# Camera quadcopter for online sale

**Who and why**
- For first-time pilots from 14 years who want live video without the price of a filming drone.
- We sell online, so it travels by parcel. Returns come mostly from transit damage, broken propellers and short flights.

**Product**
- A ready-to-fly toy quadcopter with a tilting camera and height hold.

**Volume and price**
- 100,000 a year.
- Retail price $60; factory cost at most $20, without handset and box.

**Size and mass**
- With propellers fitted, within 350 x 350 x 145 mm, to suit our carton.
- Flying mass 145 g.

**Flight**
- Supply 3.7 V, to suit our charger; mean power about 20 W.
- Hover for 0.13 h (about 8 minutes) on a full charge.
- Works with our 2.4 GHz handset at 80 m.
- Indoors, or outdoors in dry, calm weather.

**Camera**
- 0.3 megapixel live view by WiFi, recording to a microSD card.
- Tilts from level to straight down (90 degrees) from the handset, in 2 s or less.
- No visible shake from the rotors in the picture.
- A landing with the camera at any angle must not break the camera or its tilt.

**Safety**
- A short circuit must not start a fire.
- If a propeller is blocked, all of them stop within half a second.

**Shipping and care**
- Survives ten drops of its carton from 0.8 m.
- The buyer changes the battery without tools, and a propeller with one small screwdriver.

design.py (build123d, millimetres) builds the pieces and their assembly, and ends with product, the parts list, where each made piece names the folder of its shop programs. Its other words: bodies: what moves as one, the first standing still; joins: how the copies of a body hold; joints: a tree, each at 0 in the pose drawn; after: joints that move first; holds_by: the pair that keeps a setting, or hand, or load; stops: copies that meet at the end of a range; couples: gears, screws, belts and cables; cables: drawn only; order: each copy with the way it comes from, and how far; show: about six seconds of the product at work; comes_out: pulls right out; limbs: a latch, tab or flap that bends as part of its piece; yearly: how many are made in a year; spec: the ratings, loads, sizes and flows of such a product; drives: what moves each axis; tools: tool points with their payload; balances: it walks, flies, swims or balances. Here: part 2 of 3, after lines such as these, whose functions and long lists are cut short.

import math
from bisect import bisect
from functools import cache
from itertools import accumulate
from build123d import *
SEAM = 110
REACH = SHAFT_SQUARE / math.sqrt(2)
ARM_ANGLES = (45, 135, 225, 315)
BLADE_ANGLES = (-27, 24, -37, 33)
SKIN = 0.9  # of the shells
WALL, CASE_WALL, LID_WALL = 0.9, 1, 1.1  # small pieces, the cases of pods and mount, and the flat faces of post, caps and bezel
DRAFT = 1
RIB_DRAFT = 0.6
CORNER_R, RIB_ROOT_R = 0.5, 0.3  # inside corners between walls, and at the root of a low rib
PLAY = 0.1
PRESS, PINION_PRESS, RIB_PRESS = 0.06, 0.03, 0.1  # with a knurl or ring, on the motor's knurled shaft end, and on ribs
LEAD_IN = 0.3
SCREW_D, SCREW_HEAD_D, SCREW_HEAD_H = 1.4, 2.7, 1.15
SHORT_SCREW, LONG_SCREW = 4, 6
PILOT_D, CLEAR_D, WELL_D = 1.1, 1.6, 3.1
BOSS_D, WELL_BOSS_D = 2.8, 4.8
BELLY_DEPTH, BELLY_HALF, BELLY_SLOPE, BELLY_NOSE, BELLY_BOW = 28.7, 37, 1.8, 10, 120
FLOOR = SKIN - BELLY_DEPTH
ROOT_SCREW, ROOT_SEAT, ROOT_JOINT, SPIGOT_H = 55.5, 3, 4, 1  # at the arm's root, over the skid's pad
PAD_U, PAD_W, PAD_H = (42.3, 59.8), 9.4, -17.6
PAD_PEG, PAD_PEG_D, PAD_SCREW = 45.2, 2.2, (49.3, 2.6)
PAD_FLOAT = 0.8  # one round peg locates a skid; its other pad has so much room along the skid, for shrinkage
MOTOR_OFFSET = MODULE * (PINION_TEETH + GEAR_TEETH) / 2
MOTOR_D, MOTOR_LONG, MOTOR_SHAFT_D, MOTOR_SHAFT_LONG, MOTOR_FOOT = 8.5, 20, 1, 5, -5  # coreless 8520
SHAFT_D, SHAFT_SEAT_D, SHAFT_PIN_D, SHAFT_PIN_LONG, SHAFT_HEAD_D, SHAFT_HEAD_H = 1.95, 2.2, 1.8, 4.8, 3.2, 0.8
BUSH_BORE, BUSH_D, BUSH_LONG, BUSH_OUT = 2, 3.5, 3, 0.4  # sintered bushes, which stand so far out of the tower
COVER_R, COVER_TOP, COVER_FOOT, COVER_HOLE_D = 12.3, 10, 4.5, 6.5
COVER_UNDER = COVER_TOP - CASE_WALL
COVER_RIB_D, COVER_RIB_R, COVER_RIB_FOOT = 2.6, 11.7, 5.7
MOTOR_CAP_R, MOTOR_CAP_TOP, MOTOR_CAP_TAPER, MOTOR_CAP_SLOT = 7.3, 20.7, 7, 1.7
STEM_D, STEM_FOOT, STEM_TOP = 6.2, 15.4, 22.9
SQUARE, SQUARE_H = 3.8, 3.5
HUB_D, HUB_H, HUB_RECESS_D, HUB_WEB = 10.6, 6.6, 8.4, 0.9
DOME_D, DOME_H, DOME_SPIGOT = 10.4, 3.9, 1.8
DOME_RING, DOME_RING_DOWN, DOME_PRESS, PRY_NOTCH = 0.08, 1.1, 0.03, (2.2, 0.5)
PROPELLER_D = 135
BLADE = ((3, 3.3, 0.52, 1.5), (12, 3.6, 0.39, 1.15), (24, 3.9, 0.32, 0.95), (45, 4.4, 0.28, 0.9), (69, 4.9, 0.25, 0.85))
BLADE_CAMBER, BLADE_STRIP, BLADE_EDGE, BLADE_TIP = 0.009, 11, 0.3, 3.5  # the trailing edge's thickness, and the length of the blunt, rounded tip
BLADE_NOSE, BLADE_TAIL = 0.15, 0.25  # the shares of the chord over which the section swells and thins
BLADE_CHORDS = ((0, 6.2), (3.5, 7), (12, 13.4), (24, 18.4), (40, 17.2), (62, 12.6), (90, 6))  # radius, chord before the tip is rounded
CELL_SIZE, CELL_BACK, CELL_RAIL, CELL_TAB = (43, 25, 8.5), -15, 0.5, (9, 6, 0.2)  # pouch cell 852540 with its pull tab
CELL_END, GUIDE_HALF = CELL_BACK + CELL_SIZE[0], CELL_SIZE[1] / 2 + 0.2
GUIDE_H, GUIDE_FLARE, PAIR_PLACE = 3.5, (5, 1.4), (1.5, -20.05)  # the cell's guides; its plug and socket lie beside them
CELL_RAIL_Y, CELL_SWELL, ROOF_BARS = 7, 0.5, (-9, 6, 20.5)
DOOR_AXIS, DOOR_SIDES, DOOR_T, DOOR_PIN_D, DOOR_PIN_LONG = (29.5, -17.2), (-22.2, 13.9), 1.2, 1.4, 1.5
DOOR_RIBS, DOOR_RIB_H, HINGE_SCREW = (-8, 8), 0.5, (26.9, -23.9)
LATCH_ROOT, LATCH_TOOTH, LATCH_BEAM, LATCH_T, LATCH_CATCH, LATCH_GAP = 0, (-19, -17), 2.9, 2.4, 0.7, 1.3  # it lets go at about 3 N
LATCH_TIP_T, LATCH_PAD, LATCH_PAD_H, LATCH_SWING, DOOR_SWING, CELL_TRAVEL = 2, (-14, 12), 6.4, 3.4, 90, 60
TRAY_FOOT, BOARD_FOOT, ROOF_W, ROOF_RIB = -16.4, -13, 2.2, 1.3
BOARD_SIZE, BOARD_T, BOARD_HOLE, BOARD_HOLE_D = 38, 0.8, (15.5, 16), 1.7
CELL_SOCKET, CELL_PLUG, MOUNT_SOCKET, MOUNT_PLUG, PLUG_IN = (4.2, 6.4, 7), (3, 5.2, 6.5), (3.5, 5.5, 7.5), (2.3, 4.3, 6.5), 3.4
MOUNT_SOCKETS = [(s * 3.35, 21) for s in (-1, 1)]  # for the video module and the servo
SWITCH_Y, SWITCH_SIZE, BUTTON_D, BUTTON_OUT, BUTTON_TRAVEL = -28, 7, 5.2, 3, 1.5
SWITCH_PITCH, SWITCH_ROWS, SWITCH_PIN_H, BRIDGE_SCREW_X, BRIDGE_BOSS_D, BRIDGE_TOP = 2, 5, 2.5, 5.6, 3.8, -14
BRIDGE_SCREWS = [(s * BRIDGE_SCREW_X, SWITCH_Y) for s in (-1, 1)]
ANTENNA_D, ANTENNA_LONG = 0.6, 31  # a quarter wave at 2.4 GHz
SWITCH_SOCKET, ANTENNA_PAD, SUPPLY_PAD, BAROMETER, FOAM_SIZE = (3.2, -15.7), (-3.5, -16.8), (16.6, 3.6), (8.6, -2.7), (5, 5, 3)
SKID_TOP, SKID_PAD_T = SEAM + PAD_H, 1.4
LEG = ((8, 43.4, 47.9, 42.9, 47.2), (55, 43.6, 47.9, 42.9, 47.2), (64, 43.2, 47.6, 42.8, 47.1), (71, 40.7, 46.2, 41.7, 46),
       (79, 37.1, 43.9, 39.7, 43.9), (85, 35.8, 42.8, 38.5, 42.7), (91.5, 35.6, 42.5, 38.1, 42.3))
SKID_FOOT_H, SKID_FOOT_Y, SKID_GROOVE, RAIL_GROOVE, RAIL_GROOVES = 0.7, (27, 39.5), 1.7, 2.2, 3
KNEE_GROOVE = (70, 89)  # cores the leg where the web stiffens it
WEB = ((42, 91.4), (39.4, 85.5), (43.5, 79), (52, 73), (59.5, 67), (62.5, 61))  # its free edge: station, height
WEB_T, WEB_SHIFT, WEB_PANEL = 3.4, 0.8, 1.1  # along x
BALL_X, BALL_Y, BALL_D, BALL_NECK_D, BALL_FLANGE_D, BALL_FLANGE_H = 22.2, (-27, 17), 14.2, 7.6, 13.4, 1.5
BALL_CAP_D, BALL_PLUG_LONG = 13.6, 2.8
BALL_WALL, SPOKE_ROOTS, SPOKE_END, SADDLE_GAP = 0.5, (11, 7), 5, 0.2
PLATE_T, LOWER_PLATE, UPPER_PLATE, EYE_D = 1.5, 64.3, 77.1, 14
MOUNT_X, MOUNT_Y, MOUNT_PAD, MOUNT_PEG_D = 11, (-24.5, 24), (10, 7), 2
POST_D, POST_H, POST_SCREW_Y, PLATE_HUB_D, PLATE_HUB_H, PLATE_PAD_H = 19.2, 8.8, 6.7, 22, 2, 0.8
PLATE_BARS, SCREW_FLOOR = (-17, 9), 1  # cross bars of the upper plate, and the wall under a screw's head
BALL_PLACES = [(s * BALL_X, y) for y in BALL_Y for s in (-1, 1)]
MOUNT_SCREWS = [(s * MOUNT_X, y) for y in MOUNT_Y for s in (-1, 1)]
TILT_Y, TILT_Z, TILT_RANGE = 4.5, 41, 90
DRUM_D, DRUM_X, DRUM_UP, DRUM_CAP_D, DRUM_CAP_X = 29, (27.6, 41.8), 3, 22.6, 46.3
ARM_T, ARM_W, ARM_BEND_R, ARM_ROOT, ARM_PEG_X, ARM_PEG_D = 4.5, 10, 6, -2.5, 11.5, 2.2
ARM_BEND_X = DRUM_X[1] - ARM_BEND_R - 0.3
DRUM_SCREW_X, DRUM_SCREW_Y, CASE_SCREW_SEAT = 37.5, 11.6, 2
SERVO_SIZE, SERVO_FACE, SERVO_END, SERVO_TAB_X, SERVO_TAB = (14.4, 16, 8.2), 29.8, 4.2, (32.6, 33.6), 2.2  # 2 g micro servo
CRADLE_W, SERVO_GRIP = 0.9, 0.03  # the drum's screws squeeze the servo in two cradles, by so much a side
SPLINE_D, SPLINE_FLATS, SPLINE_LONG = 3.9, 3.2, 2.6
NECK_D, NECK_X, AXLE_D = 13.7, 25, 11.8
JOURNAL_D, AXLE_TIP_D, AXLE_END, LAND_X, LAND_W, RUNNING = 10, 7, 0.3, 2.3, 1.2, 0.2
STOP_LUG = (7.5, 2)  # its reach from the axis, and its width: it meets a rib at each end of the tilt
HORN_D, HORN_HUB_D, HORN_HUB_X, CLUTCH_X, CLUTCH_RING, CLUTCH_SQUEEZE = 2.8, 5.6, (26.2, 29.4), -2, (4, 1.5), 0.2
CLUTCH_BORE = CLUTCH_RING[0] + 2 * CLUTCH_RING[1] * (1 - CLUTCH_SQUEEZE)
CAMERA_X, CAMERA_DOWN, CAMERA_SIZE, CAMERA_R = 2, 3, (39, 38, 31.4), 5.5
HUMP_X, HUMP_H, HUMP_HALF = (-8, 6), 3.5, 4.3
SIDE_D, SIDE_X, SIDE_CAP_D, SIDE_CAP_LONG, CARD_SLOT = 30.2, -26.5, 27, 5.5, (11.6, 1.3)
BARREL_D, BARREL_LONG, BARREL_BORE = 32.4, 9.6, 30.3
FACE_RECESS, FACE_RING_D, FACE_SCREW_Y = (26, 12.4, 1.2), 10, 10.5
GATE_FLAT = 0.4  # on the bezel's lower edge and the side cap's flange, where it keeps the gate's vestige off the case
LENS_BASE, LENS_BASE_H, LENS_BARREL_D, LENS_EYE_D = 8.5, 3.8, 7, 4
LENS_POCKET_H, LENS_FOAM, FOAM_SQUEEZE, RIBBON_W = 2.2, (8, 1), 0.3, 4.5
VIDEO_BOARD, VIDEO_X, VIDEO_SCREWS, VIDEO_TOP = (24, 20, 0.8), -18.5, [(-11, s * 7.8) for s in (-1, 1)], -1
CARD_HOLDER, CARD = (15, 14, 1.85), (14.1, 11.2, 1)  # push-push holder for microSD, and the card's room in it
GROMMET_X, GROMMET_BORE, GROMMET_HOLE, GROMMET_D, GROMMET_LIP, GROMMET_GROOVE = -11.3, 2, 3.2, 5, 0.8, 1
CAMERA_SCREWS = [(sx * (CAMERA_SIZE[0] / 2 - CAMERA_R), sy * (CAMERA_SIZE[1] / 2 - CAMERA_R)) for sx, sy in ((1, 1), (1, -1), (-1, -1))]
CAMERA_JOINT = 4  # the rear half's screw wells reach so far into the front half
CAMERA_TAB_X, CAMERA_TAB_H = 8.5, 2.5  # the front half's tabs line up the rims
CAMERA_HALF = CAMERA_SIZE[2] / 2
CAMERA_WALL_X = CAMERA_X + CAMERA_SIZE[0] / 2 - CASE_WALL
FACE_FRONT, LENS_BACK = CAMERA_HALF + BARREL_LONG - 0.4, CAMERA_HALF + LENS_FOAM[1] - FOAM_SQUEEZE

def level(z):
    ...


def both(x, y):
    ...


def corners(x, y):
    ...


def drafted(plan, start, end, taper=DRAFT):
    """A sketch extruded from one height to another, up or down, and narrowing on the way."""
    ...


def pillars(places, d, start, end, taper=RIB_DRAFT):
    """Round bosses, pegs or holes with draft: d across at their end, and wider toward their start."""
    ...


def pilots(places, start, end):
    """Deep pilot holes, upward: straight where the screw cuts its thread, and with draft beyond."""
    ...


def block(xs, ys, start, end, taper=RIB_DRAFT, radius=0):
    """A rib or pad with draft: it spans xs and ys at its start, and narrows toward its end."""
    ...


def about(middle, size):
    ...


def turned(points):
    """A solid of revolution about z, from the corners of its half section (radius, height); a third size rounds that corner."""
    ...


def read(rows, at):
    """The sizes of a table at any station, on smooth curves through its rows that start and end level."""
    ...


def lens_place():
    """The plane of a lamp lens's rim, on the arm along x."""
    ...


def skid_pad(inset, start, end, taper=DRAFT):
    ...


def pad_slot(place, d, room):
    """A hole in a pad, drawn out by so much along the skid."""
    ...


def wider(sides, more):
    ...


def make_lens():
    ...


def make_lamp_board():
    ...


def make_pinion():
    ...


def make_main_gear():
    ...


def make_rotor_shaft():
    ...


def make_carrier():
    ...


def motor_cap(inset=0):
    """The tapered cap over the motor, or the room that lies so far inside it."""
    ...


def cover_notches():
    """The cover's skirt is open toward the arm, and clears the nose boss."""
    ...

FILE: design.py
def make_pod_cover():
    with BuildPart() as cover:
        add(turned([(0, COVER_UNDER), (COVER_R - CASE_WALL - 0.1, COVER_UNDER, CORNER_R), (COVER_R - CASE_WALL, COVER_FOOT), (COVER_R + 1, COVER_FOOT), (COVER_R + 1, COVER_FOOT + CASE_WALL),
                    (COVER_R + 0.05, COVER_FOOT + CASE_WALL), (COVER_R - 0.04, COVER_TOP - 0.3), (COVER_R - 0.3, COVER_TOP), (0, COVER_TOP)]))
        add(pillars([(COVER_RIB_R, 0)], COVER_RIB_D - 0.1, COVER_FOOT, COVER_TOP - 0.3, DRAFT) - pillars([(0, 0)], 2 * COVER_R - WALL, COVER_FOOT - 1, COVER_TOP, 0))  # rib on its nose
        add(cover_notches(), mode=Mode.SUBTRACT)
        add(motor_cap())
        add(block((-MOTOR_OFFSET - MOTOR_CAP_R - 1.6, -MOTOR_OFFSET), about(0, 3), COVER_UNDER, COVER_TOP))  # tab under the shell
        add(motor_cap(CASE_WALL), mode=Mode.SUBTRACT)
        for hand in (1, -1):  # two ribs keep the motor down
            add(block(about(-MOTOR_OFFSET, 1.2), (hand * 2.9, hand * 5.75), MOTOR_CAP_TOP - 0.8, MOTOR_FOOT + MOTOR_LONG + PLAY))
        with Locations((-MOTOR_OFFSET, 0, 0)):
            with PolarLocations(0, 4, 45):
                add(block((4, MOTOR_CAP_R + 1), about(0, MOTOR_CAP_SLOT + 0.2), MOTOR_CAP_TOP + 1, COVER_TOP + 0.8), mode=Mode.SUBTRACT)
        add(pillars([(0, 0)], COVER_HOLE_D, COVER_UNDER - 1, COVER_TOP + 0.1), mode=Mode.SUBTRACT)  # passes over the stem, so a motor can be changed
    return cover.part


def make_stem():
    top = STEM_TOP + SQUARE_H - PLAY
    bore, deep = (SHAFT_PIN_D - PRESS) / 2, STEM_FOOT + SHAFT_PIN_LONG  # pressed home on the shaft's end, it leaves the rotor 0.6 of end float
    with BuildPart() as stem:
        add(pillars([(0, 0)], STEM_D - 0.1, STEM_TOP, STEM_FOOT))
        add(block(about(0, SQUARE), about(0, SQUARE), STEM_TOP, top, radius=0.6))  # drives the propeller
        chamfer(stem.edges().group_by(Axis.Z)[-1], LEAD_IN)
        add(turned([(0, STEM_FOOT), (bore + 0.13, STEM_FOOT), (bore, STEM_FOOT + LEAD_IN), (bore, deep), (0, deep)]), mode=Mode.SUBTRACT)
        add(pillars([(0, 0)], PILOT_D, top, STEM_TOP + SQUARE_H + HUB_WEB - SHORT_SCREW - 1, 0), mode=Mode.SUBTRACT)
    return stem.part


def blade_height(r, hand, y):
    """The height of a blade's cambered middle line. The leading edge is the high one."""
    middle, slope, _ = read(BLADE, r)
    return middle + hand * slope * y - BLADE_CAMBER * y * y


def blade_section(r, hand):
    """A thin cambered aerofoil: an elliptic nose, and a tail that thins to the trailing edge. Toward the tip it shrinks along an ellipse."""
    rounding = math.sqrt(1 - (max(r - PROPELLER_D / 2 + BLADE_TIP, 0) / (BLADE_TIP + 0.03)) ** 2)
    chord, thick, count = read(BLADE_CHORDS, r)[0] * rounding, read(BLADE, r)[2] * (0.5 + 0.5 * rounding), 16
    half = lambda x: (thick * math.sqrt(1 - max(1 - x / BLADE_NOSE, 0) ** 2) - (thick - BLADE_EDGE) * max(1 - (1 - x) / BLADE_TAIL, 0) ** 2) / 2
    row = [(hand * chord * (0.5 - x), half(x)) for x in ((k / count) ** 2 * (2 - k / count) for k in range(count + 1))]
    back, face = (Edge.make_spline([Vector(r, y, blade_height(r, hand, y) + skin * t) for y, t in row], parameters=list(range(count + 1))) for skin in (1, -1))
    return Wire([back, Edge.make_line(back @ 1, face @ 1), face])


def blade_stations():
    """The radii of a blade's sections, which close up toward its tip."""
    root, count = BLADE[0][0], 24
    return [root + (PROPELLER_D / 2 - root) * math.sin(math.pi / 2 * k / count) for k in range(count + 1)]


def cap_ring(radius, top):
    """The ring on a hub cap's spigot, or its groove in the hub: three corners from below, under that top."""
    return [(radius, top - DOME_RING_DOWN - 0.4), (radius + DOME_RING, top - DOME_RING_DOWN), (radius, top - DOME_RING_DOWN + 0.4)]


def make_propeller(hand):
    blade = Solid.make_loft([blade_section(r, hand) for r in blade_stations()])
    hub = HUB_D / 2
    with BuildPart() as propeller:
        add(turned([(0, 0), (hub - 0.06, 0), (hub, HUB_H / 2), (hub - 0.06, HUB_H), (0, HUB_H)]))
        with PolarLocations(0, 2):
            add(blade)
        floor, recess = SQUARE_H + HUB_WEB, HUB_RECESS_D / 2
        add(turned([(0, floor), (recess, floor), *cap_ring(recess, HUB_H), (recess, HUB_H - LEAD_IN), (recess + 0.15, HUB_H), (0, HUB_H)]),
            mode=Mode.SUBTRACT)
        add(block(about(0, HUB_D + 1), about(0, PRY_NOTCH[0]), HUB_H, HUB_H - PRY_NOTCH[1]), mode=Mode.SUBTRACT)  # to lever the cap off
        add(turned([(STEM_D / 2, floor), (recess, floor), (recess - 0.05, HUB_WEB), (STEM_D / 2 + 0.05, HUB_WEB)]), mode=Mode.SUBTRACT)  # cored from above
        add(block(about(0, SQUARE + PLAY), about(0, SQUARE + PLAY), 0, SQUARE_H, radius=0.6), mode=Mode.SUBTRACT)
        add(pillars([(0, 0)], CLEAR_D, 0, HUB_H, 0), mode=Mode.SUBTRACT)
    return propeller.part


def make_propeller_ccw():
    return make_propeller(1)


def make_propeller_cw():
    return make_propeller(-1)


def make_hub_cap():  # its shallow ring goes in and out with about 20 N
    foot, spigot = DOME_D / 2, (HUB_RECESS_D + DOME_PRESS) / 2
    with BuildPart() as cap:
        with BuildSketch(Plane.XZ):
            with BuildLine():
                RadiusArc((0, DOME_H), (foot, 0.3), 5.7)
                Polyline((foot, 0.3), (foot, 0), (spigot, 0), *cap_ring(spigot, 0)[::-1], (spigot - 0.15, -DOME_SPIGOT),
                         (spigot - WALL - 0.05, -DOME_SPIGOT), (spigot - WALL - 0.1, 1.5))
                RadiusArc((0, DOME_H - WALL - 0.1), (spigot - WALL - 0.1, 1.5), 4.7)
                Line((0, DOME_H - WALL - 0.1), (0, DOME_H))
            make_face()
        revolve(axis=Axis.Z)
    return cap.part


# ================================================================ Skid, the one on +x
def leg_section(plane, wide, deep):
    """A full, rounded section of the skid's bar."""
    turns = [k * math.pi / 8 for k in range(16)]
    fill = lambda c: math.copysign(abs(c) ** 0.62, c) if abs(c) > 1e-9 else 0
    return plane * Wire([Edge.make_spline([(wide / 2 * fill(math.sin(t)), deep / 2 * fill(math.cos(t))) for t in turns], periodic=True, parameters=list(range(17)))])


def leg_heights():
    return [LEG[0][0] + (LEG[-1][0] - LEG[0][0]) * k / 24 for k in range(25)]


def skid_web():
    """The diagonal web between pad and leg, with a sunk panel on each side."""
    edge = [(u / math.sqrt(2), z) for u, z in WEB]
    spine = [(max(y0 + 1, (x0 + x1) / 2 - WEB_SHIFT), z) for z, x0, x1, y0, _ in LEG[2:]]  # where it ends inside the leg

    def outline(inset, shift):
        """The web's outline, inset by so much, on the diagonal plane that is shifted along x."""
        place = lambda y, z: (y + WEB_SHIFT + shift, y, z)
        free = [place(y + inset * (1 if k < 2 else 0.6), z + inset * (-1 if k == 0 else 0.8 * (k > 1))) for k, (y, z) in enumerate(edge)]
        free = free if inset < 1 else free[:4]
        back = [place(y, z) for y, z in spine] if inset < 1 else [place(y - 1.4, min(z, edge[0][1] - inset)) for y, z in spine[2:]]
        return Wire([Edge.make_spline(free), Edge.make_line(free[-1], back[0]), Edge.make_spline(back), Edge.make_line(back[-1], free[0])])

    with BuildPart() as web:
        add(Solid.make_loft([outline(0.15, -WEB_T / 2), outline(0, 0), outline(0.15, WEB_T / 2)], ruled=True))
        for hand in (1, -1):
            add(Solid.make_loft([outline(1.7, hand * (WEB_T / 2 - WEB_PANEL)), outline(1.4, hand * (WEB_T / 2 + 0.3))], ruled=True), mode=Mode.SUBTRACT)
    return web.part


def knee_groove():
    """A groove in the inner side of a leg's upper part."""
    sections, count = [], 8
    for k in range(count + 1):
        z = KNEE_GROOVE[0] + (KNEE_GROOVE[1] - KNEE_GROOVE[0]) * k / count
        x0, x1, y0, y1 = read(LEG, z)
        mouth, floor, y, flare = x0 - 0.5, x1 - 1.6, (y0 + y1) / 2, 0.3 * (2 * k / count - 1)
        sections.append(Wire.make_polygon([(mouth, y - SKID_GROOVE / 2 - 0.2, z + flare), (floor, y - SKID_GROOVE / 2 + 0.1, z),
                                           (floor, y + SKID_GROOVE / 2 - 0.1, z), (mouth, y + SKID_GROOVE / 2 + 0.2, z + flare)]))
    return Solid.make_loft(sections)


def skid_top(room):
    """A pad with its two pegs and its screw hole. With room, the larger peg is slimmer by so much, and the hole is a slot."""
    under = SKID_TOP - SKID_PAD_T
    with BuildPart() as pad:
        add(skid_pad(0, under, SKID_TOP, 2 * DRAFT))
        for u, d in ((PAD_PEG, PAD_PEG_D - 0.2), (ROOT_SCREW, WELL_D + PLAY - room)):
            add(pillars([(u, 0)], d, SKID_TOP, SKID_TOP + 1.8, 3))
        add(drafted(pad_slot(PAD_SCREW, CLEAR_D, room), SKID_TOP, under, 0), mode=Mode.SUBTRACT)
        with BuildSketch(Plane.YZ):  # the underside has draft from the web outward
            ridge, rise_by = -WEB_SHIFT / math.sqrt(2), PAD_W * math.tan(math.radians(DRAFT))
            Polygon((ridge + PAD_W, under + rise_by), (ridge, under), (ridge - PAD_W, under + rise_by), (ridge, under - 2), align=None)
        extrude(amount=PAD_U[1] + 1, mode=Mode.SUBTRACT)
    return pad.part.rotate(Axis.Z, ARM_ANGLES[0])


def make_skid():
    foot, x0, x1, y0, y1 = LEG[0]
    bend = foot - SKID_FOOT_H - (y1 - y0) / 2
    corner, middle = (y0 + y1) / 2 - bend, (x0 + x1) / 2
    sections = []
    for z in leg_heights():
        a, b, c, d = read(LEG, z)
        sections.append(leg_section(Plane(((a + b) / 2, (c + d) / 2, z)), b - a, d - c))
    knee = Axis((0, corner, foot), (-1, 0, 0))
    with BuildPart() as half:
        add(Solid.make_loft(sections))
        add(Solid.revolve(Face(sections[0]), 90, knee))
        add(Solid.extrude(Face(sections[0]).rotate(knee, 90), (0, -corner, 0)))
        add(block(about(middle, 3.2), SKID_FOOT_Y, SKID_FOOT_H + 1, 0, 8))
        add(skid_web())
        with BuildSketch(mode=Mode.PRIVATE) as grooves:  # the inner side is cored, between short ribs
            for k in range(RAIL_GROOVES):
                with Locations(((k + 0.5) * corner / RAIL_GROOVES, foot - bend)):
                    SlotOverall(corner / RAIL_GROOVES - 1, RAIL_GROOVE + 0.2)
            with Locations(((y0 + y1) / 2, (foot + LEG[2][0]) / 2 - 1)):
                SlotOverall(LEG[2][0] - foot - 2, SKID_GROOVE + 0.2, rotation=90)
        add(Plane.YZ * drafted(grooves.sketch, x0 - 0.2, x1 - 1.4, 3), mode=Mode.SUBTRACT)
        add(knee_groove(), mode=Mode.SUBTRACT)
        mirror(about=Plane.XZ)
        add([skid_top(0), skid_top(PAD_FLOAT).mirror(Plane.XZ)])
    return half.part


# ================================================================ Cell bay
def make_door():  # about its pins, z outward
    low, back, (left, right), (tip, heel) = FLOOR + 0.2 - DOOR_AXIS[1], -DOOR_T / 2, DOOR_SIDES, LATCH_TOOTH
    with BuildPart() as door:
        add(block(DOOR_SIDES, (low, 0), back, back + DOOR_T, 0))
        add(block((tip, LATCH_ROOT), (low, low + LATCH_BEAM), back, back + LATCH_TIP_T, 0))  # the latch's beam
        add(block(LATCH_PAD, (low, low + LATCH_PAD_H), back, back + LATCH_T, 0))  # this pad stiffens it, and stops the open door on the hull
        with BuildSketch(level(back)):  # a slit frees the beam
            with Locations(((LATCH_ROOT + tip - 1) / 2, low + LATCH_BEAM + LATCH_GAP / 2)):
                SlotOverall(LATCH_ROOT - tip + 1, LATCH_GAP)
            with Locations((tip - 0.5, low + (LATCH_BEAM + LATCH_GAP / 2) / 2)):
                Rectangle(1, LATCH_BEAM + LATCH_GAP / 2)
        extrude(amount=LATCH_T, mode=Mode.SUBTRACT)
        with BuildSketch(Plane.YZ.offset(left - DOOR_PIN_LONG)):
            Circle(DOOR_PIN_D / 2)
        extrude(amount=right - left + 2 * DOOR_PIN_LONG)
        chamfer(door.edges().filter_by(lambda edge: not left - DOOR_PIN_LONG + 0.1 < edge.center().X < right + DOOR_PIN_LONG - 0.1), 0.2)
        with BuildSketch(Plane.YZ.offset(tip)):  # the tooth, beside the cell's way: a lead-in behind, a square catch in front
            point = low - 0.2 - LATCH_CATCH
            Polygon((point, 0), (point, -0.3), (low, -1.6), (low + 1, -1.6), (low + 1, 0), align=None)
        extrude(amount=heel - tip)
        add(block((tip + 0.7, heel + 4), about(low + LATCH_BEAM / 2, 1.1), back + LATCH_T, back + DOOR_T, 3), mode=Mode.SUBTRACT)  # for the fingernail
        for x in DOOR_RIBS:  # the cell meets these, and not the beam
            add(block(about(x, 1), (low + LATCH_BEAM + LATCH_GAP + 0.3, -DOOR_PIN_D), back, back - DOOR_RIB_H, 5))
    return door.part


def bar(start, end):
    """A bar of the bay's roof, between two points of its plan."""
    with BuildSketch() as plan:
        SlotCenterPoint((Vector(start) + Vector(end)) / 2, end, ROOF_W)
    return plan.sketch


def make_tray():  # roof of the cell bay, which keeps down the cell, the door's pins and the switch
    top, cell_top, posts = TRAY_FOOT + WALL, FLOOR + CELL_RAIL + CELL_SIZE[2], corners(*BOARD_HOLE)
    rail_y, end = DOOR_SIDES[1] + DOOR_PIN_LONG - ROOF_W / 2, DOOR_AXIS[0] + 0.8
    rails = {-1: (-BOARD_HOLE[0], ROOF_BARS[-1] + ROOF_W / 2), 1: (-BOARD_HOLE[0], end)}
    with BuildPart() as tray:
        with BuildSketch(level(TRAY_FOOT)):
            for hand, xs in rails.items():
                with Locations((sum(xs) / 2, hand * rail_y)):
                    Rectangle(xs[1] - xs[0], ROOF_W)
            with Locations(*posts):
                Circle(WELL_BOSS_D / 2 + 0.1)
            with Locations(*((x, 0) for x in ROOF_BARS)):
                Rectangle(ROOF_W, 2 * rail_y)
            for start, stop in ((posts[2], BRIDGE_SCREWS[0]), BRIDGE_SCREWS, (posts[3], HINGE_SCREW)):
                add(bar(start, stop))
            with Locations(((HINGE_SCREW[0] + end) / 2, DOOR_SIDES[0] - 0.1 - ROOF_W / 2)):  # a finger over the door's front pin
                Rectangle(end - HINGE_SCREW[0], ROOF_W)
            with Locations(*BRIDGE_SCREWS):
                Circle(BRIDGE_BOSS_D / 2 + 0.1)
            with Locations(HINGE_SCREW):
                Circle(BOSS_D / 2 + 0.2)
        extrude(amount=WALL)
        add(pillars(posts, WELL_BOSS_D, top, BOARD_FOOT))
        add(block(rails[1], about(rail_y - 0.4, ROOF_RIB), top, BOARD_FOOT - 0.9))  # stiffens the rail over the door's rear pin
        for x in ROOF_BARS:
            add(block(about(x, ROOF_RIB), about(0, 2 * GUIDE_HALF - 8), TRAY_FOOT, cell_top + CELL_SWELL, 3))
        add(pillars(BRIDGE_SCREWS, BRIDGE_BOSS_D, top, BRIDGE_TOP))  # the bridge over the switch takes the finger's force
        add(block(about(0, 2 * BRIDGE_SCREW_X), about(SWITCH_Y, ROOF_RIB + 0.5), top, BRIDGE_TOP))
        add(block(about(0, SWITCH_SIZE), about(SWITCH_Y, ROOF_RIB), TRAY_FOOT, FLOOR + SWITCH_SIZE + 0.05))
        add(pillars(posts, BOSS_D + PLAY, TRAY_FOOT, BOARD_FOOT - 1, 3), mode=Mode.SUBTRACT)
        add(pillars([*posts, *BRIDGE_SCREWS, HINGE_SCREW], CLEAR_D, TRAY_FOOT, BOARD_FOOT, 0), mode=Mode.SUBTRACT)
    return tray.part


def make_flight_board():
    with BuildPart() as board:
        with BuildSketch():
            RectangleRounded(BOARD_SIZE, BOARD_SIZE, 3)
            with Locations(*corners(*BOARD_HOLE)):
                Circle(BOARD_HOLE_D / 2, mode=Mode.SUBTRACT)
        extrude(amount=BOARD_T)
    return board.part


# ================================================================ Damped mount; each plate's underside is at z = 0
def mount_pads(inset, start, end):
    """The four pads that bear on the belly, or the hollows that lie so far inside them."""
    pads = []
    for x, y in MOUNT_SCREWS:
        xs = x - math.copysign(MOUNT_PAD[0] / 2 - 0.1 - inset, x), x + math.copysign(3.6 - inset, x)
        pads.append(block(xs, about(y, MOUNT_PAD[1] - 0.2 - 2 * inset), start, end, 2 * DRAFT, 1.4 - inset))
    return pads

def make_upper_plate():
    top = SEAM - BELLY_DEPTH - UPPER_PLATE
    with BuildPart() as plate:
        with BuildSketch():
            for x, y in BALL_PLACES:
                SlotCenterPoint(((x + math.copysign(MOUNT_X, x)) / 2, y - math.copysign(2, y)), (x, y), 6)
            with Locations(*BALL_PLACES):
                Circle(EYE_D / 2)
            with Locations((-MOUNT_X, sum(MOUNT_Y) / 2), (MOUNT_X, sum(MOUNT_Y) / 2)):
                Rectangle(3.4, MOUNT_Y[1] - MOUNT_Y[0])
            with Locations(*MOUNT_SCREWS):
                RectangleRounded(*MOUNT_PAD, 1.5)
            with Locations(*((0, y) for y in PLATE_BARS)):
                Rectangle(2 * MOUNT_X, 3)
            with Locations(*BALL_PLACES):
                Circle(BALL_NECK_D / 2, mode=Mode.SUBTRACT)
        extrude(amount=PLATE_T)
        add(mount_pads(0, PLATE_T, top))
        add(mount_pads(WALL, 0, top - SCREW_FLOOR), mode=Mode.SUBTRACT)
        pegs = [(-MOUNT_X, 0), (MOUNT_X, 0)]
        add(pillars(pegs, MOUNT_PEG_D + 0.8, PLATE_T, top))
        add(pillars(pegs, MOUNT_PEG_D - 0.15, top, top + WALL, 5))
        add(pillars(MOUNT_SCREWS, CLEAR_D, 0, top, 0), mode=Mode.SUBTRACT)
    return plate.part


def make_lower_plate():
    with BuildPart() as plate:
        with BuildSketch():
            for x, y in BALL_PLACES:  # the spokes widen toward the hub, the long front ones most
                long, root = math.hypot(x, y - TILT_Y) - BALL_NECK_D / 2, SPOKE_ROOTS[BALL_Y.index(y)] / 2
                with Locations(Location((0, TILT_Y), math.degrees(math.atan2(y - TILT_Y, x)))):
                    Polygon((POST_D / 2 - 2, -root), (long, -SPOKE_END / 2), (long, SPOKE_END / 2), (POST_D / 2 - 2, root), align=None)
            with Locations(*BALL_PLACES):
                Circle(EYE_D / 2)
            with Locations((0, TILT_Y)):
                Circle(PLATE_HUB_D / 2 + 0.3)
            with Locations((ARM_PEG_X, TILT_Y)):
                RectangleRounded(7, ARM_W, 2)
            with Locations(*BALL_PLACES):
                Circle(BALL_NECK_D / 2, mode=Mode.SUBTRACT)
            with Locations((0, TILT_Y)):
                Circle(3.5, mode=Mode.SUBTRACT)
        extrude(amount=PLATE_T)
        hub = PLATE_HUB_D / 2
        with Locations((0, TILT_Y, 0)):
            add(turned([(hub - 1, 0), (hub - 0.95, -PLATE_HUB_H), (hub - 0.05, -PLATE_HUB_H), (hub, 0)]))
        add(block((hub + 0.6, ARM_PEG_X + 3.3), about(TILT_Y, ARM_W - 3), 0, -PLATE_PAD_H, 10))
        add(pillars([(ARM_PEG_X, TILT_Y)], ARM_PEG_D - 0.2, PLATE_T, PLATE_T + 1, 5))  # locates the arm
        screws = [(0, TILT_Y - POST_SCREW_Y), (0, TILT_Y + POST_SCREW_Y)]  # the arm lies between their bosses
        add(pillars(screws, BOSS_D, PLATE_T, PLATE_T + ARM_T - SADDLE_GAP))
        add(pillars(screws, PILOT_D, 0, PLATE_T + ARM_T, 0), mode=Mode.SUBTRACT)
    return plate.part


def make_damper():  # about its middle
    waist = (UPPER_PLATE - LOWER_PLATE - PLATE_T) / 2
    neck, groove, top, bore = BALL_NECK_D / 2, waist + PLATE_T, waist + PLATE_T + BALL_FLANGE_H, BALL_NECK_D / 2 - BALL_WALL
    shoulder, inner = neck + 0.4, waist - 0.05
    with BuildPart() as damper:
        with BuildSketch(Plane.XZ):
            with BuildLine():
                ThreePointArc((shoulder, -waist), (BALL_D / 2, 0), (shoulder, waist))
                ThreePointArc((bore, -inner), (BALL_D / 2 - BALL_WALL, 0), (bore, inner))
                for s in (1, -1):
                    Polyline(*((r, s * z) for r, z in ((shoulder, waist), (neck, waist), (neck, groove), (BALL_FLANGE_D / 2, groove), (BALL_FLANGE_D / 2, top - 0.4),
                                                       (BALL_FLANGE_D / 2 - 0.4, top), (BALL_FLANGE_D / 2 - 1.2, top), (bore, groove + 0.5), (bore, inner))))
            make_face()
        revolve(axis=Axis.Z)
    return damper.part


def make_ball_cap():  # it lies on a ball's upper flange; its hollow plug spreads the neck in the plate's eye
    rim, plug = BALL_CAP_D / 2, BALL_NECK_D / 2 - BALL_WALL + 0.04
    return turned([(plug - CASE_WALL - 0.05, LID_WALL), (rim - 0.3, LID_WALL), (rim, LID_WALL - 0.3), (rim, 0), (plug, 0), (plug, LEAD_IN - BALL_PLUG_LONG),
                   (plug - 0.2, -BALL_PLUG_LONG), (plug - CASE_WALL, -BALL_PLUG_LONG)])


def post_notches():
    """The way in for the arm, and the way out for the servo's lead."""
    return [block((3, POST_D), about(0, ARM_W + 0.7), 0, ARM_T, 3 * DRAFT), block((-POST_D, -3), about(0, 4), 0, ARM_T, 3 * DRAFT)]


def make_post():  # a saddle: it stands clear of the lower plate, so its two screws squeeze the arm's root
    radius, screws = POST_D / 2, both(0, POST_SCREW_Y)
    with BuildPart() as post:
        add(turned([(radius, SADDLE_GAP), (radius - 0.15, POST_H - 0.4), (radius - 0.55, POST_H), (0, POST_H), (0, POST_H - LID_WALL),
                    (radius - CASE_WALL - 0.15, POST_H - LID_WALL, CORNER_R), (radius - CASE_WALL, SADDLE_GAP)]))
        add(pillars(screws, WELL_BOSS_D + 0.3, POST_H - 0.5, ARM_T))
        add(block(about(ARM_ROOT + 1, LID_WALL + 0.1), about(0, ARM_W - 2), POST_H - 0.5, ARM_T))
        add(post_notches(), mode=Mode.SUBTRACT)
        add(pillars(screws, WELL_D - 0.1, POST_H, ARM_T + SCREW_FLOOR), mode=Mode.SUBTRACT)
        add(pillars(screws, CLEAR_D, 0, POST_H, 0), mode=Mode.SUBTRACT)
    return post.part


# ================================================================ Camera arm and camera, each in halves that part at z = 0
def half_drum(xs, y, d, taper=RIB_DRAFT, radius=0):
    """The upper half of a drum that lies along x, its ends drafted and their rims rounded."""
    with BuildPart() as drum:
        add(block(xs, about(y, d + 2), 0, d / 2 + 1, taper))
        with BuildSketch(Plane.YZ.offset(min(xs) - 1)):
            with Locations((y, 0)):
                Circle(d / 2)
        extrude(amount=abs(xs[1] - xs[0]) + 2, mode=Mode.INTERSECT)
        if radius:
            fillet(drum.edges().filter_by_position(Axis.Z, d / 4, d), radius)
    return drum.part


def half_turned(points):
    """The upper half of a solid of revolution about x, from the corners of its half section (x, radius)."""
    with BuildPart() as solid:
        with BuildSketch():
            with BuildLine():
                Polyline(*points, close=True)
            make_face()
        revolve(axis=Axis.X, revolution_arc=180)
    return solid.part


def arm_plan(inset, root, foot):
    """The bent arm, from its root under the post to its foot on the drum's cap."""
    under = LOWER_PLATE + PLATE_T - TILT_Z
    centre = Vector(ARM_BEND_X, under - ARM_BEND_R)
    small, big = ARM_BEND_R + inset, ARM_BEND_R + ARM_T - inset
    with BuildSketch() as plan:
        with BuildLine():
            Polyline(centre + (small, 0), (centre.X + small, foot), (centre.X + big, foot), centre + (big, 0))
            Polyline(centre + (0, small), (root, centre.Y + small), (root, centre.Y + big), centre + (0, big))
            for radius in (small, big):
                CenterArc(centre, radius, 0, 90)
        make_face()
    return plan.sketch


def drum_screws():
    return [(DRUM_SCREW_X, DRUM_UP + s * DRUM_SCREW_Y) for s in (1, -1)]


def arm_outside():
    with BuildPart() as arm:
        add(half_drum(DRUM_X, DRUM_UP, DRUM_D))
        add([half_drum((DRUM_X[1] - 2, DRUM_CAP_X + 0.2), DRUM_UP, DRUM_CAP_D), axle()])
        roots = (DRUM_X[1], DRUM_UP, DRUM_CAP_D / 2), (DRUM_X[0], 0, AXLE_D / 2)
        fillet([arm.edges().sort_by_distance(root)[0] for root in roots], CORNER_R)
        add(drafted(arm_plan(0, ARM_ROOT, DRUM_UP + 2), 0, ARM_W / 2, RIB_DRAFT))
    return arm.part


def arm_room():
    """The arm's channel and the drum's three rooms, with round corners. The two walls between the rooms cradle the servo."""
    cradle, ys = SERVO_TAB_X[1] + 0.05, (-SERVO_END, SERVO_SIZE[1] - SERVO_END)
    with BuildPart() as room:
        add(drafted(arm_plan(CASE_WALL, ARM_ROOT - CASE_WALL, DRUM_UP + 2), 0, ARM_W / 2 - CASE_WALL, RIB_DRAFT))
        fillet(room.edges().group_by(Axis.Z)[-1].filter_by(lambda edge: edge.length > ARM_T), CORNER_R)
        for xs, d in (((DRUM_X[0] + CASE_WALL, cradle), DRUM_D), ((cradle + CRADLE_W, DRUM_X[1] - CASE_WALL), DRUM_D),
                      ((DRUM_X[1], DRUM_CAP_X + 0.2 - CASE_WALL), DRUM_CAP_D)):
            add(half_drum(xs, DRUM_UP, d - 2 * CASE_WALL, radius=CORNER_R))
        add(block((SERVO_FACE, DRUM_X[1] + 1), wider(ys, SERVO_GRIP / 3), 0, SERVO_SIZE[2] / 2 - SERVO_GRIP))
    return room.part


def axle():
    """Half the axle: the neck that shows, the outer land, a flange inside the camera's wall, and the thinner inner land."""
    neck, land, tip, flange = AXLE_D / 2, JOURNAL_D / 2, AXLE_TIP_D / 2, CAMERA_WALL_X - RUNNING
    return half_turned([(DRUM_X[0] + 0.5, 0), (DRUM_X[0] + 0.5, neck), (NECK_X + PLAY, neck), (NECK_X + PLAY, land), (flange, land), (flange, neck),
                        (flange - 1, neck), (flange - 1, land), (flange - 4, tip), (AXLE_END + LEAD_IN, tip), (AXLE_END, tip - LEAD_IN), (AXLE_END, 0)])


def arm_notches():
    """Half of the axle's bore, and of the hole for the plate's peg."""
    neck, land, tip, flange = AXLE_D / 2 - CASE_WALL, JOURNAL_D / 2 - CASE_WALL, AXLE_TIP_D / 2 - CASE_WALL, CAMERA_WALL_X - RUNNING
    with BuildPart() as notches:
        add(half_turned([(SERVO_FACE, 0), (SERVO_FACE, neck), (NECK_X + 1.1, neck), (NECK_X + 1, land), (flange - 0.8, land), (flange - 3.8, tip),
                         (AXLE_END + 1.1, tip), (AXLE_END + 1, HORN_D / 2 + RUNNING), (AXLE_END - 1, HORN_D / 2 + RUNNING), (AXLE_END - 1, 0)]))
        with BuildSketch(Plane.XZ.offset(TILT_Z - LOWER_PLATE - PLATE_T + 0.5)):
            with Locations((ARM_PEG_X, 0)):
                Circle(ARM_PEG_D / 2)
        extrude(amount=-2)
    return notches.part


def make_arm_half(side):
    """Bent arm, servo drum and axle: the front half (1) takes the screw heads, the rear half (-1) their threads."""
    deep = DRUM_D / 2
    with BuildPart() as inside:
        add(block((DRUM_X[0] + 0.5, SERVO_FACE + 0.1), about(AXLE_D / 2 + 2, CRADLE_W + 0.3), deep, 0))  # stop for the servo's face
        add(pillars(drum_screws(), WELL_BOSS_D + 0.2 if side > 0 else BOSS_D, deep, 0))
    with BuildPart() as half:
        add(arm_outside())
        add(arm_room() - inside.part, mode=Mode.SUBTRACT)
        if side > 0:
            add(block((CAMERA_WALL_X - 2.3, CAMERA_WALL_X - 0.3), (-STOP_LUG[0], 0), 0, STOP_LUG[1]))
            add(pillars(drum_screws(), WELL_D, deep, CASE_SCREW_SEAT), mode=Mode.SUBTRACT)
            add(pillars(drum_screws(), CLEAR_D, 0, CASE_SCREW_SEAT, 0), mode=Mode.SUBTRACT)
            add(pillars(drum_screws(), BOSS_D + PLAY, 0, SPIGOT_H + PLAY, 5), mode=Mode.SUBTRACT)
        else:
            add(pillars(drum_screws(), BOSS_D - PLAY, 0, -SPIGOT_H, 3))
            add(pillars(drum_screws(), PILOT_D, -SPIGOT_H, LONG_SCREW + 0.8, 0), mode=Mode.SUBTRACT)
        add(arm_notches(), mode=Mode.SUBTRACT)
        if side < 0:
            mirror(about=Plane.XY, mode=Mode.REPLACE)
    return half.part


def make_arm_front():
    return make_arm_half(1)


def make_arm_rear():
    return make_arm_half(-1)


def camera_outside(side, inset=0):
    """Half the camera's box, about its middle, with the hump for the antenna and the first step of the side drum."""
    wide, high = (size - 2 * inset for size in CAMERA_SIZE[:2])
    with BuildPart() as box:
        add(block(about(0, wide), about(0, high), 0, CAMERA_HALF - inset, radius=CAMERA_R - inset))
        fillet(box.edges().group_by(Axis.Z)[-1], max((1.2 if side > 0 else 3.6) - inset, CORNER_R))
        add(block((HUMP_X[0] + inset, HUMP_X[1] - inset), (high / 2 - 2, high / 2 + HUMP_H), 0, HUMP_HALF - inset, radius=1.3 - inset))
        add(half_drum((SIDE_X + inset, 4 - CAMERA_SIZE[0] / 2), 0, SIDE_D - 2 * inset))
    return box.part


def neck(x0, x1, d):
    """Half a step of the camera's neck, between two stations of the tilt axis."""
    return half_drum((x0 - CAMERA_X, x1 - CAMERA_X), CAMERA_DOWN, d)


def camera_notches():
    """Halves of the holes for the side cap, the axle's outer land and the grommet."""
    with BuildPart() as notches:
        add(half_drum((SIDE_X - 1, SIDE_X + CASE_WALL + 0.3), 0, SIDE_CAP_D + 0.2, 0))
        add(neck(CAMERA_WALL_X - 1, NECK_X + 1, JOURNAL_D + RUNNING))
        with Locations(Location((GROMMET_X, CAMERA_SIZE[1] / 2, 0), 90)):
            add(half_drum((-2, 1), 0, GROMMET_HOLE, 0))
    return notches.part


def camera_ribs(side):
    """The inner bearing, the clutch's seat and one tilt stop; they stand on the back wall, or on the bridge behind the lens."""
    foot, reach, lug = CAMERA_HALF - CASE_WALL / 2, *STOP_LUG
    with BuildPart() as ribs:
        for x, thick, bore in ((LAND_X, LAND_W, AXLE_TIP_D + RUNNING), (CLUTCH_X, CLUTCH_RING[1], CLUTCH_BORE)):
            add(block(about(x - CAMERA_X, thick + 0.1), about(CAMERA_DOWN, AXLE_TIP_D + 2.6), foot, 0))
            add(neck(x - 1.5, x + 1.5, bore), mode=Mode.SUBTRACT)
        xs = CAMERA_WALL_X - CAMERA_X - 2.3, CAMERA_WALL_X - CAMERA_X + CASE_WALL / 2
        if side > 0:
            add(block(xs, (CAMERA_DOWN + lug - 0.05, CAMERA_DOWN + lug + CASE_WALL), foot, AXLE_D / 2))
        else:
            add(block(xs, (CAMERA_DOWN - reach, CAMERA_DOWN - AXLE_D / 2 - 0.3), foot, 0))
    return ribs.part


def make_camera_half(side):
    pocket, joint, bridge = LENS_BASE + PLAY, side * CAMERA_JOINT, LENS_BASE + PLAY + 2 * CASE_WALL + 0.2
    with BuildPart() as inside:
        add(pillars(CAMERA_SCREWS, BOSS_D if side > 0 else WELL_BOSS_D, CAMERA_HALF, joint))
        groove = SIDE_X + CASE_WALL + 1.2  # a rib and two flats hold the side cap's flange
        add(block((groove, groove + 1.2), about(0, SIDE_D), SIDE_D / 2, 0) - half_drum((SIDE_X, 0), 0, SIDE_CAP_D - 1))
        for hand in (1, -1):
            add(block((SIDE_X, groove + 0.5), (hand * (SIDE_CAP_D / 2 + 0.05), hand * SIDE_D / 2), 6, 0))
        add(camera_ribs(side))
        if side < 0:
            add(pillars(VIDEO_SCREWS, BOSS_D, CAMERA_HALF, VIDEO_BOARD[2] - VIDEO_TOP))
    with BuildPart() as half:
        add(camera_outside(side))
        add(neck(CAMERA_WALL_X + 0.3, NECK_X, NECK_D))
        add(camera_outside(side, CASE_WALL) - inside.part, mode=Mode.SUBTRACT)
        add(camera_notches(), mode=Mode.SUBTRACT)
        if side > 0:
            for hand in (1, -1):  # a rib on the top and the bottom wall ends in a tab
                x, wall = hand * CAMERA_TAB_X, CAMERA_SIZE[1] / 2 - CASE_WALL
                add(block(about(x, 1.3), (hand * (wall - 2), hand * (wall + 0.3)), CAMERA_HALF - CASE_WALL / 2, 0))
                add(block(about(x, 0.95), (hand * (wall - 1.8), hand * (wall - PLAY)), 0, -CAMERA_TAB_H, 3))
            add(pillars([(0, 0)], BARREL_D - 0.2, CAMERA_HALF, CAMERA_HALF + BARREL_LONG, DRAFT))
            add(pillars([(0, 0)], BARREL_BORE - 0.2, CAMERA_HALF + BARREL_LONG, CAMERA_HALF, DRAFT), mode=Mode.SUBTRACT)
            fillet([half.edges().sort_by_distance((0, -d / 2, CAMERA_HALF))[0] for d in (BARREL_D, BARREL_BORE)], CORNER_R)
            with BuildSketch(level(CAMERA_HALF)):  # the wall inside the barrel is open but for a bridge
                Circle(BARREL_BORE / 2 - 1)
                Rectangle(bridge, BARREL_D, mode=Mode.SUBTRACT)
                with Locations(*both(0, FACE_SCREW_Y)):
                    Circle(CLEAR_D / 2)
            extrude(amount=-CASE_WALL, mode=Mode.SUBTRACT)
            with BuildPart(mode=Mode.PRIVATE) as fence:  # a square pocket clocks the image sensor; its ribbon leaves by a gap
                add(block(about(0, bridge - 0.2), about(0, bridge - 0.2), CAMERA_HALF, CAMERA_HALF + LENS_POCKET_H))
                add(block(about(0, pocket + 0.05), about(0, pocket + 0.05), CAMERA_HALF + LENS_POCKET_H, CAMERA_HALF), mode=Mode.SUBTRACT)
                add(block((-bridge, 0), about(0, RIBBON_W + 0.5), CAMERA_HALF + LENS_POCKET_H, CAMERA_HALF), mode=Mode.SUBTRACT)
                chamfer(fence.edges().group_by(Axis.Z)[-1].filter_by(lambda edge: max(abs(edge.center().X), abs(edge.center().Y)) < pocket / 2 + 0.1), LEAD_IN)
            add(fence.part)
            add(pilots(CAMERA_SCREWS, joint, CAMERA_HALF - CASE_WALL - 0.3), mode=Mode.SUBTRACT)
        else:
            add(inside.part.split(Plane.XY, Keep.BOTTOM))
            add(pillars(CAMERA_SCREWS, WELL_BOSS_D - 0.05, joint, joint - SPIGOT_H) - pillars(CAMERA_SCREWS, BOSS_D + PLAY, joint - SPIGOT_H, joint, 8))  # collars centre the front half
            add(pillars(CAMERA_SCREWS, WELL_D, CAMERA_HALF, joint + SCREW_FLOOR), mode=Mode.SUBTRACT)
            add(pillars(CAMERA_SCREWS, CLEAR_D, joint, joint + SCREW_FLOOR, 0), mode=Mode.SUBTRACT)
            add(pillars(VIDEO_SCREWS, PILOT_D, VIDEO_BOARD[2] - VIDEO_TOP, CAMERA_HALF - 2, 0), mode=Mode.SUBTRACT)
            mirror(about=Plane.XY, mode=Mode.REPLACE)
    return half.part


def make_camera_front():
    return make_camera_half(1)


def make_camera_rear():
    return make_camera_half(-1)


def make_side_cap():  # z outward from the end of the drum's first step, y upward
    radius, flange, foot, under = SIDE_CAP_D / 2, SIDE_D / 2 - CASE_WALL - PLAY, -CASE_WALL - 1.15, SIDE_CAP_LONG - LID_WALL
    with BuildPart() as cap:
        add(turned([(radius - CASE_WALL, foot), (flange, foot), (flange, foot + 0.95), (radius, foot + 0.95, 2 * PLAY), (radius - 0.1, SIDE_CAP_LONG - 0.4),
                    (radius - 0.5, SIDE_CAP_LONG), (0, SIDE_CAP_LONG), (0, under), (radius - CASE_WALL - 0.1, under, CORNER_R)]))
        Box(SIDE_D, SIDE_CAP_D + 0.04, 4 * SIDE_CAP_LONG, mode=Mode.INTERSECT)  # two flats
        split(bisect_by=Plane.YZ.offset(flange - GATE_FLAT), keep=Keep.BOTTOM)
        add(block(about(0, 7.5), about(0, 22), SIDE_CAP_LONG, SIDE_CAP_LONG + 0.6, 10, 1))
        add(block(about(0, 6), about(0, 20.4), under, under + 0.6, 10), mode=Mode.SUBTRACT)
        add(block(about(0, CARD_SLOT[1]), about(0, CARD_SLOT[0]), SIDE_CAP_LONG - 1, SIDE_CAP_LONG + 1), mode=Mode.SUBTRACT)  # for a microSD card, 11 x 15 x 0.7
    return cap.part


def make_lens_face():  # the black bezel round the lens module, its front at z = 0
    wide, high, deep = FACE_RECESS
    ring, eye, bosses = FACE_RING_D / 2, LENS_EYE_D / 2 + PLAY, both(0, FACE_SCREW_Y)
    with BuildPart() as face:
        add(pillars([(0, 0)], BARREL_BORE - 0.2, 0, -LID_WALL))
        split(bisect_by=Plane.XZ.offset((BARREL_BORE - 0.2) / 2 - GATE_FLAT), keep=Keep.BOTTOM)
        add(block(about(0, wide + 1), about(0, high + 1), -LID_WALL, -LID_WALL - deep, 40))
        add(block(about(0, wide), about(0, high), 0, -deep, 45), mode=Mode.SUBTRACT)
        add(turned([(0, -deep), (ring, -deep), (ring - 0.2, -0.3), (0, -0.3)]))
        add(pillars([(0, 0)], LENS_BARREL_D + 2.4, -deep - LID_WALL, -deep - LID_WALL - 1.2))  # socket of the lens
        add(pillars(bosses, BOSS_D, -LID_WALL, CAMERA_HALF - FACE_FRONT))
        socket = LENS_BARREL_D / 2 + 0.05
        add(turned([(0, 0), (ring - 0.8, 0), (ring - 1.1, -0.7), (ring - 1.7, -0.7), (ring - 2, -deep), (eye, -deep), (eye, -deep - LID_WALL),
                    (socket, -deep - LID_WALL), (socket + 0.1, -deep - LID_WALL - 1.2), (0, -deep - LID_WALL - 1.2)]), mode=Mode.SUBTRACT)
        add(pillars(bosses, PILOT_D, CAMERA_HALF - FACE_FRONT, -LID_WALL, 0), mode=Mode.SUBTRACT)
    return face.part


def spline_section(more=0):
    """The servo's output: a round with two flats."""
    with BuildSketch() as section:
        Circle((SPLINE_D + more) / 2)
        Rectangle(SPLINE_FLATS + more, 2 * SPLINE_D, mode=Mode.INTERSECT)
    return section.sketch


def make_horn():  # along z, at the stations of the tilt axis: hub on the servo, shaft, a collar inside the axle's end, and the O-ring's groove
    (start, end), shaft, hub, groove = HORN_HUB_X, HORN_D / 2, HORN_HUB_D / 2, CLUTCH_RING[0] / 2
    left, right = about(CLUTCH_X, CLUTCH_RING[1] + 0.5)
    collar = AXLE_END + 1.4
    with BuildPart() as horn:
        add(turned([(0, left - 0.8), (hub - 0.6, left - 0.8), (hub - 0.1, left - 0.3), (hub - 0.1, left), (groove, left), (groove, right), (hub - 0.1, right),
                    (hub - 0.1, right + 0.8), (shaft, right + 0.85), (shaft, collar), (shaft + 0.8, collar + 0.05), (shaft + 0.8, collar + 0.8), (shaft, collar + 1.2),
                    (shaft, start - 1.4), (hub, start), (hub, end), (0, end)]))
        add(drafted(spline_section(-PRESS), end, SERVO_FACE - SPLINE_LONG, 0), mode=Mode.SUBTRACT)
        chamfer(horn.faces().sort_by(Axis.Z)[-1].inner_wires()[0].edges(), LEAD_IN)
    return horn.part


# ================================================================ Bought parts, to their catalogue sizes
def make_screw(long):
    head, shank = SCREW_HEAD_D / 2, SCREW_D / 2
    with BuildPart() as screw:
        add(turned([(0, -long), (0.15, -long), (shank, 0.8 * SCREW_D - long), (shank, 0), (head, 0), (head, 0.65), (head - 0.4, SCREW_HEAD_H), (0, SCREW_HEAD_H)]))
        with BuildSketch(level(SCREW_HEAD_H)):
            Rectangle(1.5, 0.35)
            Rectangle(0.35, 1.5)
        extrude(amount=-0.6, mode=Mode.SUBTRACT)
    return screw.part


def make_motor():  # shaft down, its front face at z = 0
    can, bore = MOTOR_D / 2, MOTOR_SHAFT_D / 2 + 0.02
    return turned([(bore, 0), (can - LEAD_IN, 0), (can, LEAD_IN), (can, MOTOR_LONG), (0, MOTOR_LONG), (0, MOTOR_LONG - 2), (bore, MOTOR_LONG - 2)])


def make_motor_shaft():
    shaft = MOTOR_SHAFT_D / 2
    return turned([(0, -MOTOR_SHAFT_LONG), (shaft - 0.1, -MOTOR_SHAFT_LONG), (shaft, 0.1 - MOTOR_SHAFT_LONG), (shaft, MOTOR_LONG - 2.05), (0, MOTOR_LONG - 2.05)])


def make_bush():
    bore, body = BUSH_BORE / 2, BUSH_D / 2
    half = [(bore, 0.1), (bore + 0.1, 0), (body - 0.15, 0), (body, 0.15)]
    return turned([*half, *((r, BUSH_LONG - z) for r, z in half[::-1])])


def make_cell():  # from its inner end along x, in its sleeve; the pull tab is folded against its outer end
    wide, high, thick = CELL_TAB
    with BuildPart() as cell:
        Box(CELL_SIZE[0] - thick, *CELL_SIZE[1:], align=(Align.MIN, Align.CENTER, Align.MIN))
        fillet(cell.edges(), 1.2)
        with BuildSketch(Plane.YZ.offset(CELL_SIZE[0] - thick)):
            with Locations((0, CELL_SIZE[2] / 2)):
                RectangleRounded(wide, high, 2)
        extrude(amount=thick)
    return cell.part


def plug_outline(size, more=0):
    """A plug's section, keyed by two chamfers."""
    with BuildSketch() as section:
        Rectangle(size[0] + more, size[1] + more)
        chamfer(section.vertices().group_by(Axis.X)[-1], 0.7)
    return section.sketch


def make_plug(size):  # its nose at z = 0, its leads leave toward -z
    with BuildPart() as plug:
        extrude(plug_outline(size), amount=size[2], dir=(0, 0, -1))
        chamfer(plug.edges().group_by(Axis.Z)[-1], LEAD_IN)
    return plug.part


def make_socket(size, plug):
    with BuildPart() as socket:
        Box(*size, align=(Align.CENTER, Align.CENTER, Align.MIN))
        chamfer(socket.edges().group_by(Axis.Z)[0], 0.1)
        extrude(plug_outline(plug, -0.03), amount=PLUG_IN, mode=Mode.SUBTRACT)
    return socket.part


def make_foam():  # as it lies over the barometer, off which it keeps draught and light
    with BuildPart() as foam:
        Box(*FOAM_SIZE, align=(Align.CENTER, Align.CENTER, Align.MIN))
        Box(3, 3, FOAM_SIZE[2] / 2, align=(Align.CENTER, Align.CENTER, Align.MIN), mode=Mode.SUBTRACT)
    return foam.part


def make_grommet():  # its groove starts at z = 0; it is slit, and lies between the camera's halves
    bore, neck, lip = GROMMET_BORE / 2, GROMMET_HOLE / 2, GROMMET_D / 2
    half = [(bore, -GROMMET_LIP), (lip - 0.4, -GROMMET_LIP), (lip, -0.3), (lip, 0), (neck, 0)]
    return turned([*half, *((r, GROMMET_GROOVE - z) for r, z in half[::-1])])


def make_antenna():
    return pillars([(0, 0)], ANTENNA_D, 0, ANTENNA_LONG, 0)


def make_switch():  # its button points down from z = 0
    with BuildPart() as switch:
        Box(SWITCH_SIZE, SWITCH_SIZE, SWITCH_SIZE, align=(Align.CENTER, Align.CENTER, Align.MIN))
        add(block(about(0, 2.9), about(0, 2.9), 0, 2 + BUTTON_TRAVEL, 0), mode=Mode.SUBTRACT)
        with BuildSketch(level(SWITCH_SIZE)):
            with GridLocations(SWITCH_PITCH, SWITCH_ROWS, 3, 2):
                Rectangle(0.6, 0.3)
        extrude(amount=SWITCH_PIN_H)
    return switch.part


def make_button():
    with BuildPart() as button:
        add(pillars([(0, 0)], BUTTON_D, -BUTTON_TRAVEL, -SKIN - BUTTON_OUT, 0))
        fillet(button.edges().group_by(Axis.Z)[0], 2.2)
        add(block(about(0, 2.8), about(0, 2.8), -BUTTON_TRAVEL, 2, 0))
    return button.part


def make_servo():  # in the arm's frame
    long, high, wide = SERVO_SIZE
    with BuildPart() as servo:
        with Locations((SERVO_FACE, -SERVO_END, 0)):
            Box(long, high, wide, align=(Align.MIN, Align.MIN, Align.CENTER))
        fillet(servo.edges().filter_by(Axis.X), 0.8)
        add(block(SERVO_TAB_X, wider((-SERVO_END, high - SERVO_END), SERVO_TAB), 1 - wide / 2, wide / 2 - 1, 0))
        with BuildSketch(Plane.YZ.offset(SERVO_FACE)):
            Circle(SPLINE_D / 2 + 0.03)
        extrude(amount=4, mode=Mode.SUBTRACT)
    return servo.part


def make_servo_output():  # along z from its end
    with BuildPart() as output:
        extrude(spline_section(), amount=SPLINE_LONG)
        add(pillars([(0, 0)], SPLINE_D, SPLINE_LONG, SPLINE_LONG + 3.95, 0))
    return output.part


def make_clutch_ring():  # as it lies free
    with BuildPart() as ring:
        Torus(sum(CLUTCH_RING) / 2, CLUTCH_RING[1] / 2)
    return ring.part


def make_lens_foam():  # as it lies free; it presses the lens module against the face
    return block(about(0, LENS_FOAM[0]), about(0, LENS_FOAM[0]), 0, LENS_FOAM[1], 0)


def make_lens_module():  # its back at z = 0
    barrel = FACE_FRONT - FACE_RECESS[2] - LID_WALL - LENS_BACK
    with BuildPart() as module:
        Box(LENS_BASE, LENS_BASE, LENS_BASE_H, align=(Align.CENTER, Align.CENTER, Align.MIN))
        add(turned([(0, 0), (LENS_BARREL_D / 2, 0), (LENS_BARREL_D / 2, barrel), (LENS_EYE_D / 2, barrel), (LENS_EYE_D / 2, barrel + 0.9),
                    (1.3, barrel + 0.9), (1.1, barrel + 0.5), (0, barrel + 0.8)]))
    return module.part


def make_video_board():  # in the camera's frame, its upper face at z = 0
    long, wide, thick = VIDEO_BOARD
    end = VIDEO_X - long / 2
    with BuildPart() as board:
        with BuildSketch():
            with Locations((VIDEO_X, 0)):
                RectangleRounded(long, wide, 1)
            with Locations(*VIDEO_SCREWS):
                Circle(CLEAR_D / 2, mode=Mode.SUBTRACT)
        extrude(amount=-thick)
        add(block((end, end + CARD_HOLDER[0]), about(0, CARD_HOLDER[1]), 0, CARD_HOLDER[2], 0))  # the card holder lies behind the side cap's slot
        add(block((end, end + CARD[0]), about(0, CARD[1]), *about(-VIDEO_TOP, CARD[2]), 0), mode=Mode.SUBTRACT)
        add(block((-9.5, -7), about(0, RIBBON_W + 2), 0, 1.8, 0))  # ribbon socket
        for xs, ys in (((-28, -20), (-4, 4)), ((-18, -13), (-3, 3))):  # processor and radio
            add(block(xs, ys, -thick, -thick - 1, 0))
    return board.part


# ================================================================ Places
AT_SEAM = Location((0, 0, SEAM))
ARMS = [Location((0, 0, SEAM), angle) for angle in ARM_ANGLES]
PODS = [arm * Location((REACH, 0, 0)) for arm in ARMS]
MOTORS = [pod * Location((-MOTOR_OFFSET, 0, MOTOR_FOOT)) for pod in PODS]
ROTORS = [Location(pod.position, angle) for pod, angle in zip(PODS, BLADE_ANGLES)]
LENSES = [arm * lens_place() for arm in ARMS]
DOWN = Location((0, 0, 0), (180, 0, 0))
DOOR = Plane((DOOR_AXIS[0], 0, SEAM + DOOR_AXIS[1]), (0, 1, 0), (1, 0, 0)).location
TILT = Location((0, TILT_Y, TILT_Z), (90, 0, 0))
CAMERA = TILT * Location((CAMERA_X, -CAMERA_DOWN, 0))
ALONG_X = Location((0, 0, 0), (0, 90, 0))
BOARD_TOP = SEAM + BOARD_FOOT + BOARD_T
CELL = Location((CELL_BACK, 0, SEAM + FLOOR + CELL_RAIL))
CELL_PAIR = Plane((PAIR_PLACE[0] + CELL_SOCKET[2] / 2, PAIR_PLACE[1], SEAM + FLOOR + CELL_SOCKET[1] / 2), (0, -1, 0), (-1, 0, 0)).location
MOUNT_PAIRS = [Location((x, y, SEAM + FLOOR), -90) for x, y in MOUNT_SOCKETS]


def at(x, y, z):
    return Location((x, y, z))


if __name__ == "__main__":
    long_screw, short_screw, bush, lens, lamp_board = make_screw(LONG_SCREW), make_screw(SHORT_SCREW), make_bush(), make_lens(), make_lamp_board()
    carrier, motor, motor_shaft, pinion, gear, shaft = make_carrier(), make_motor(), make_motor_shaft(), make_pinion(), make_main_gear(), make_rotor_shaft()
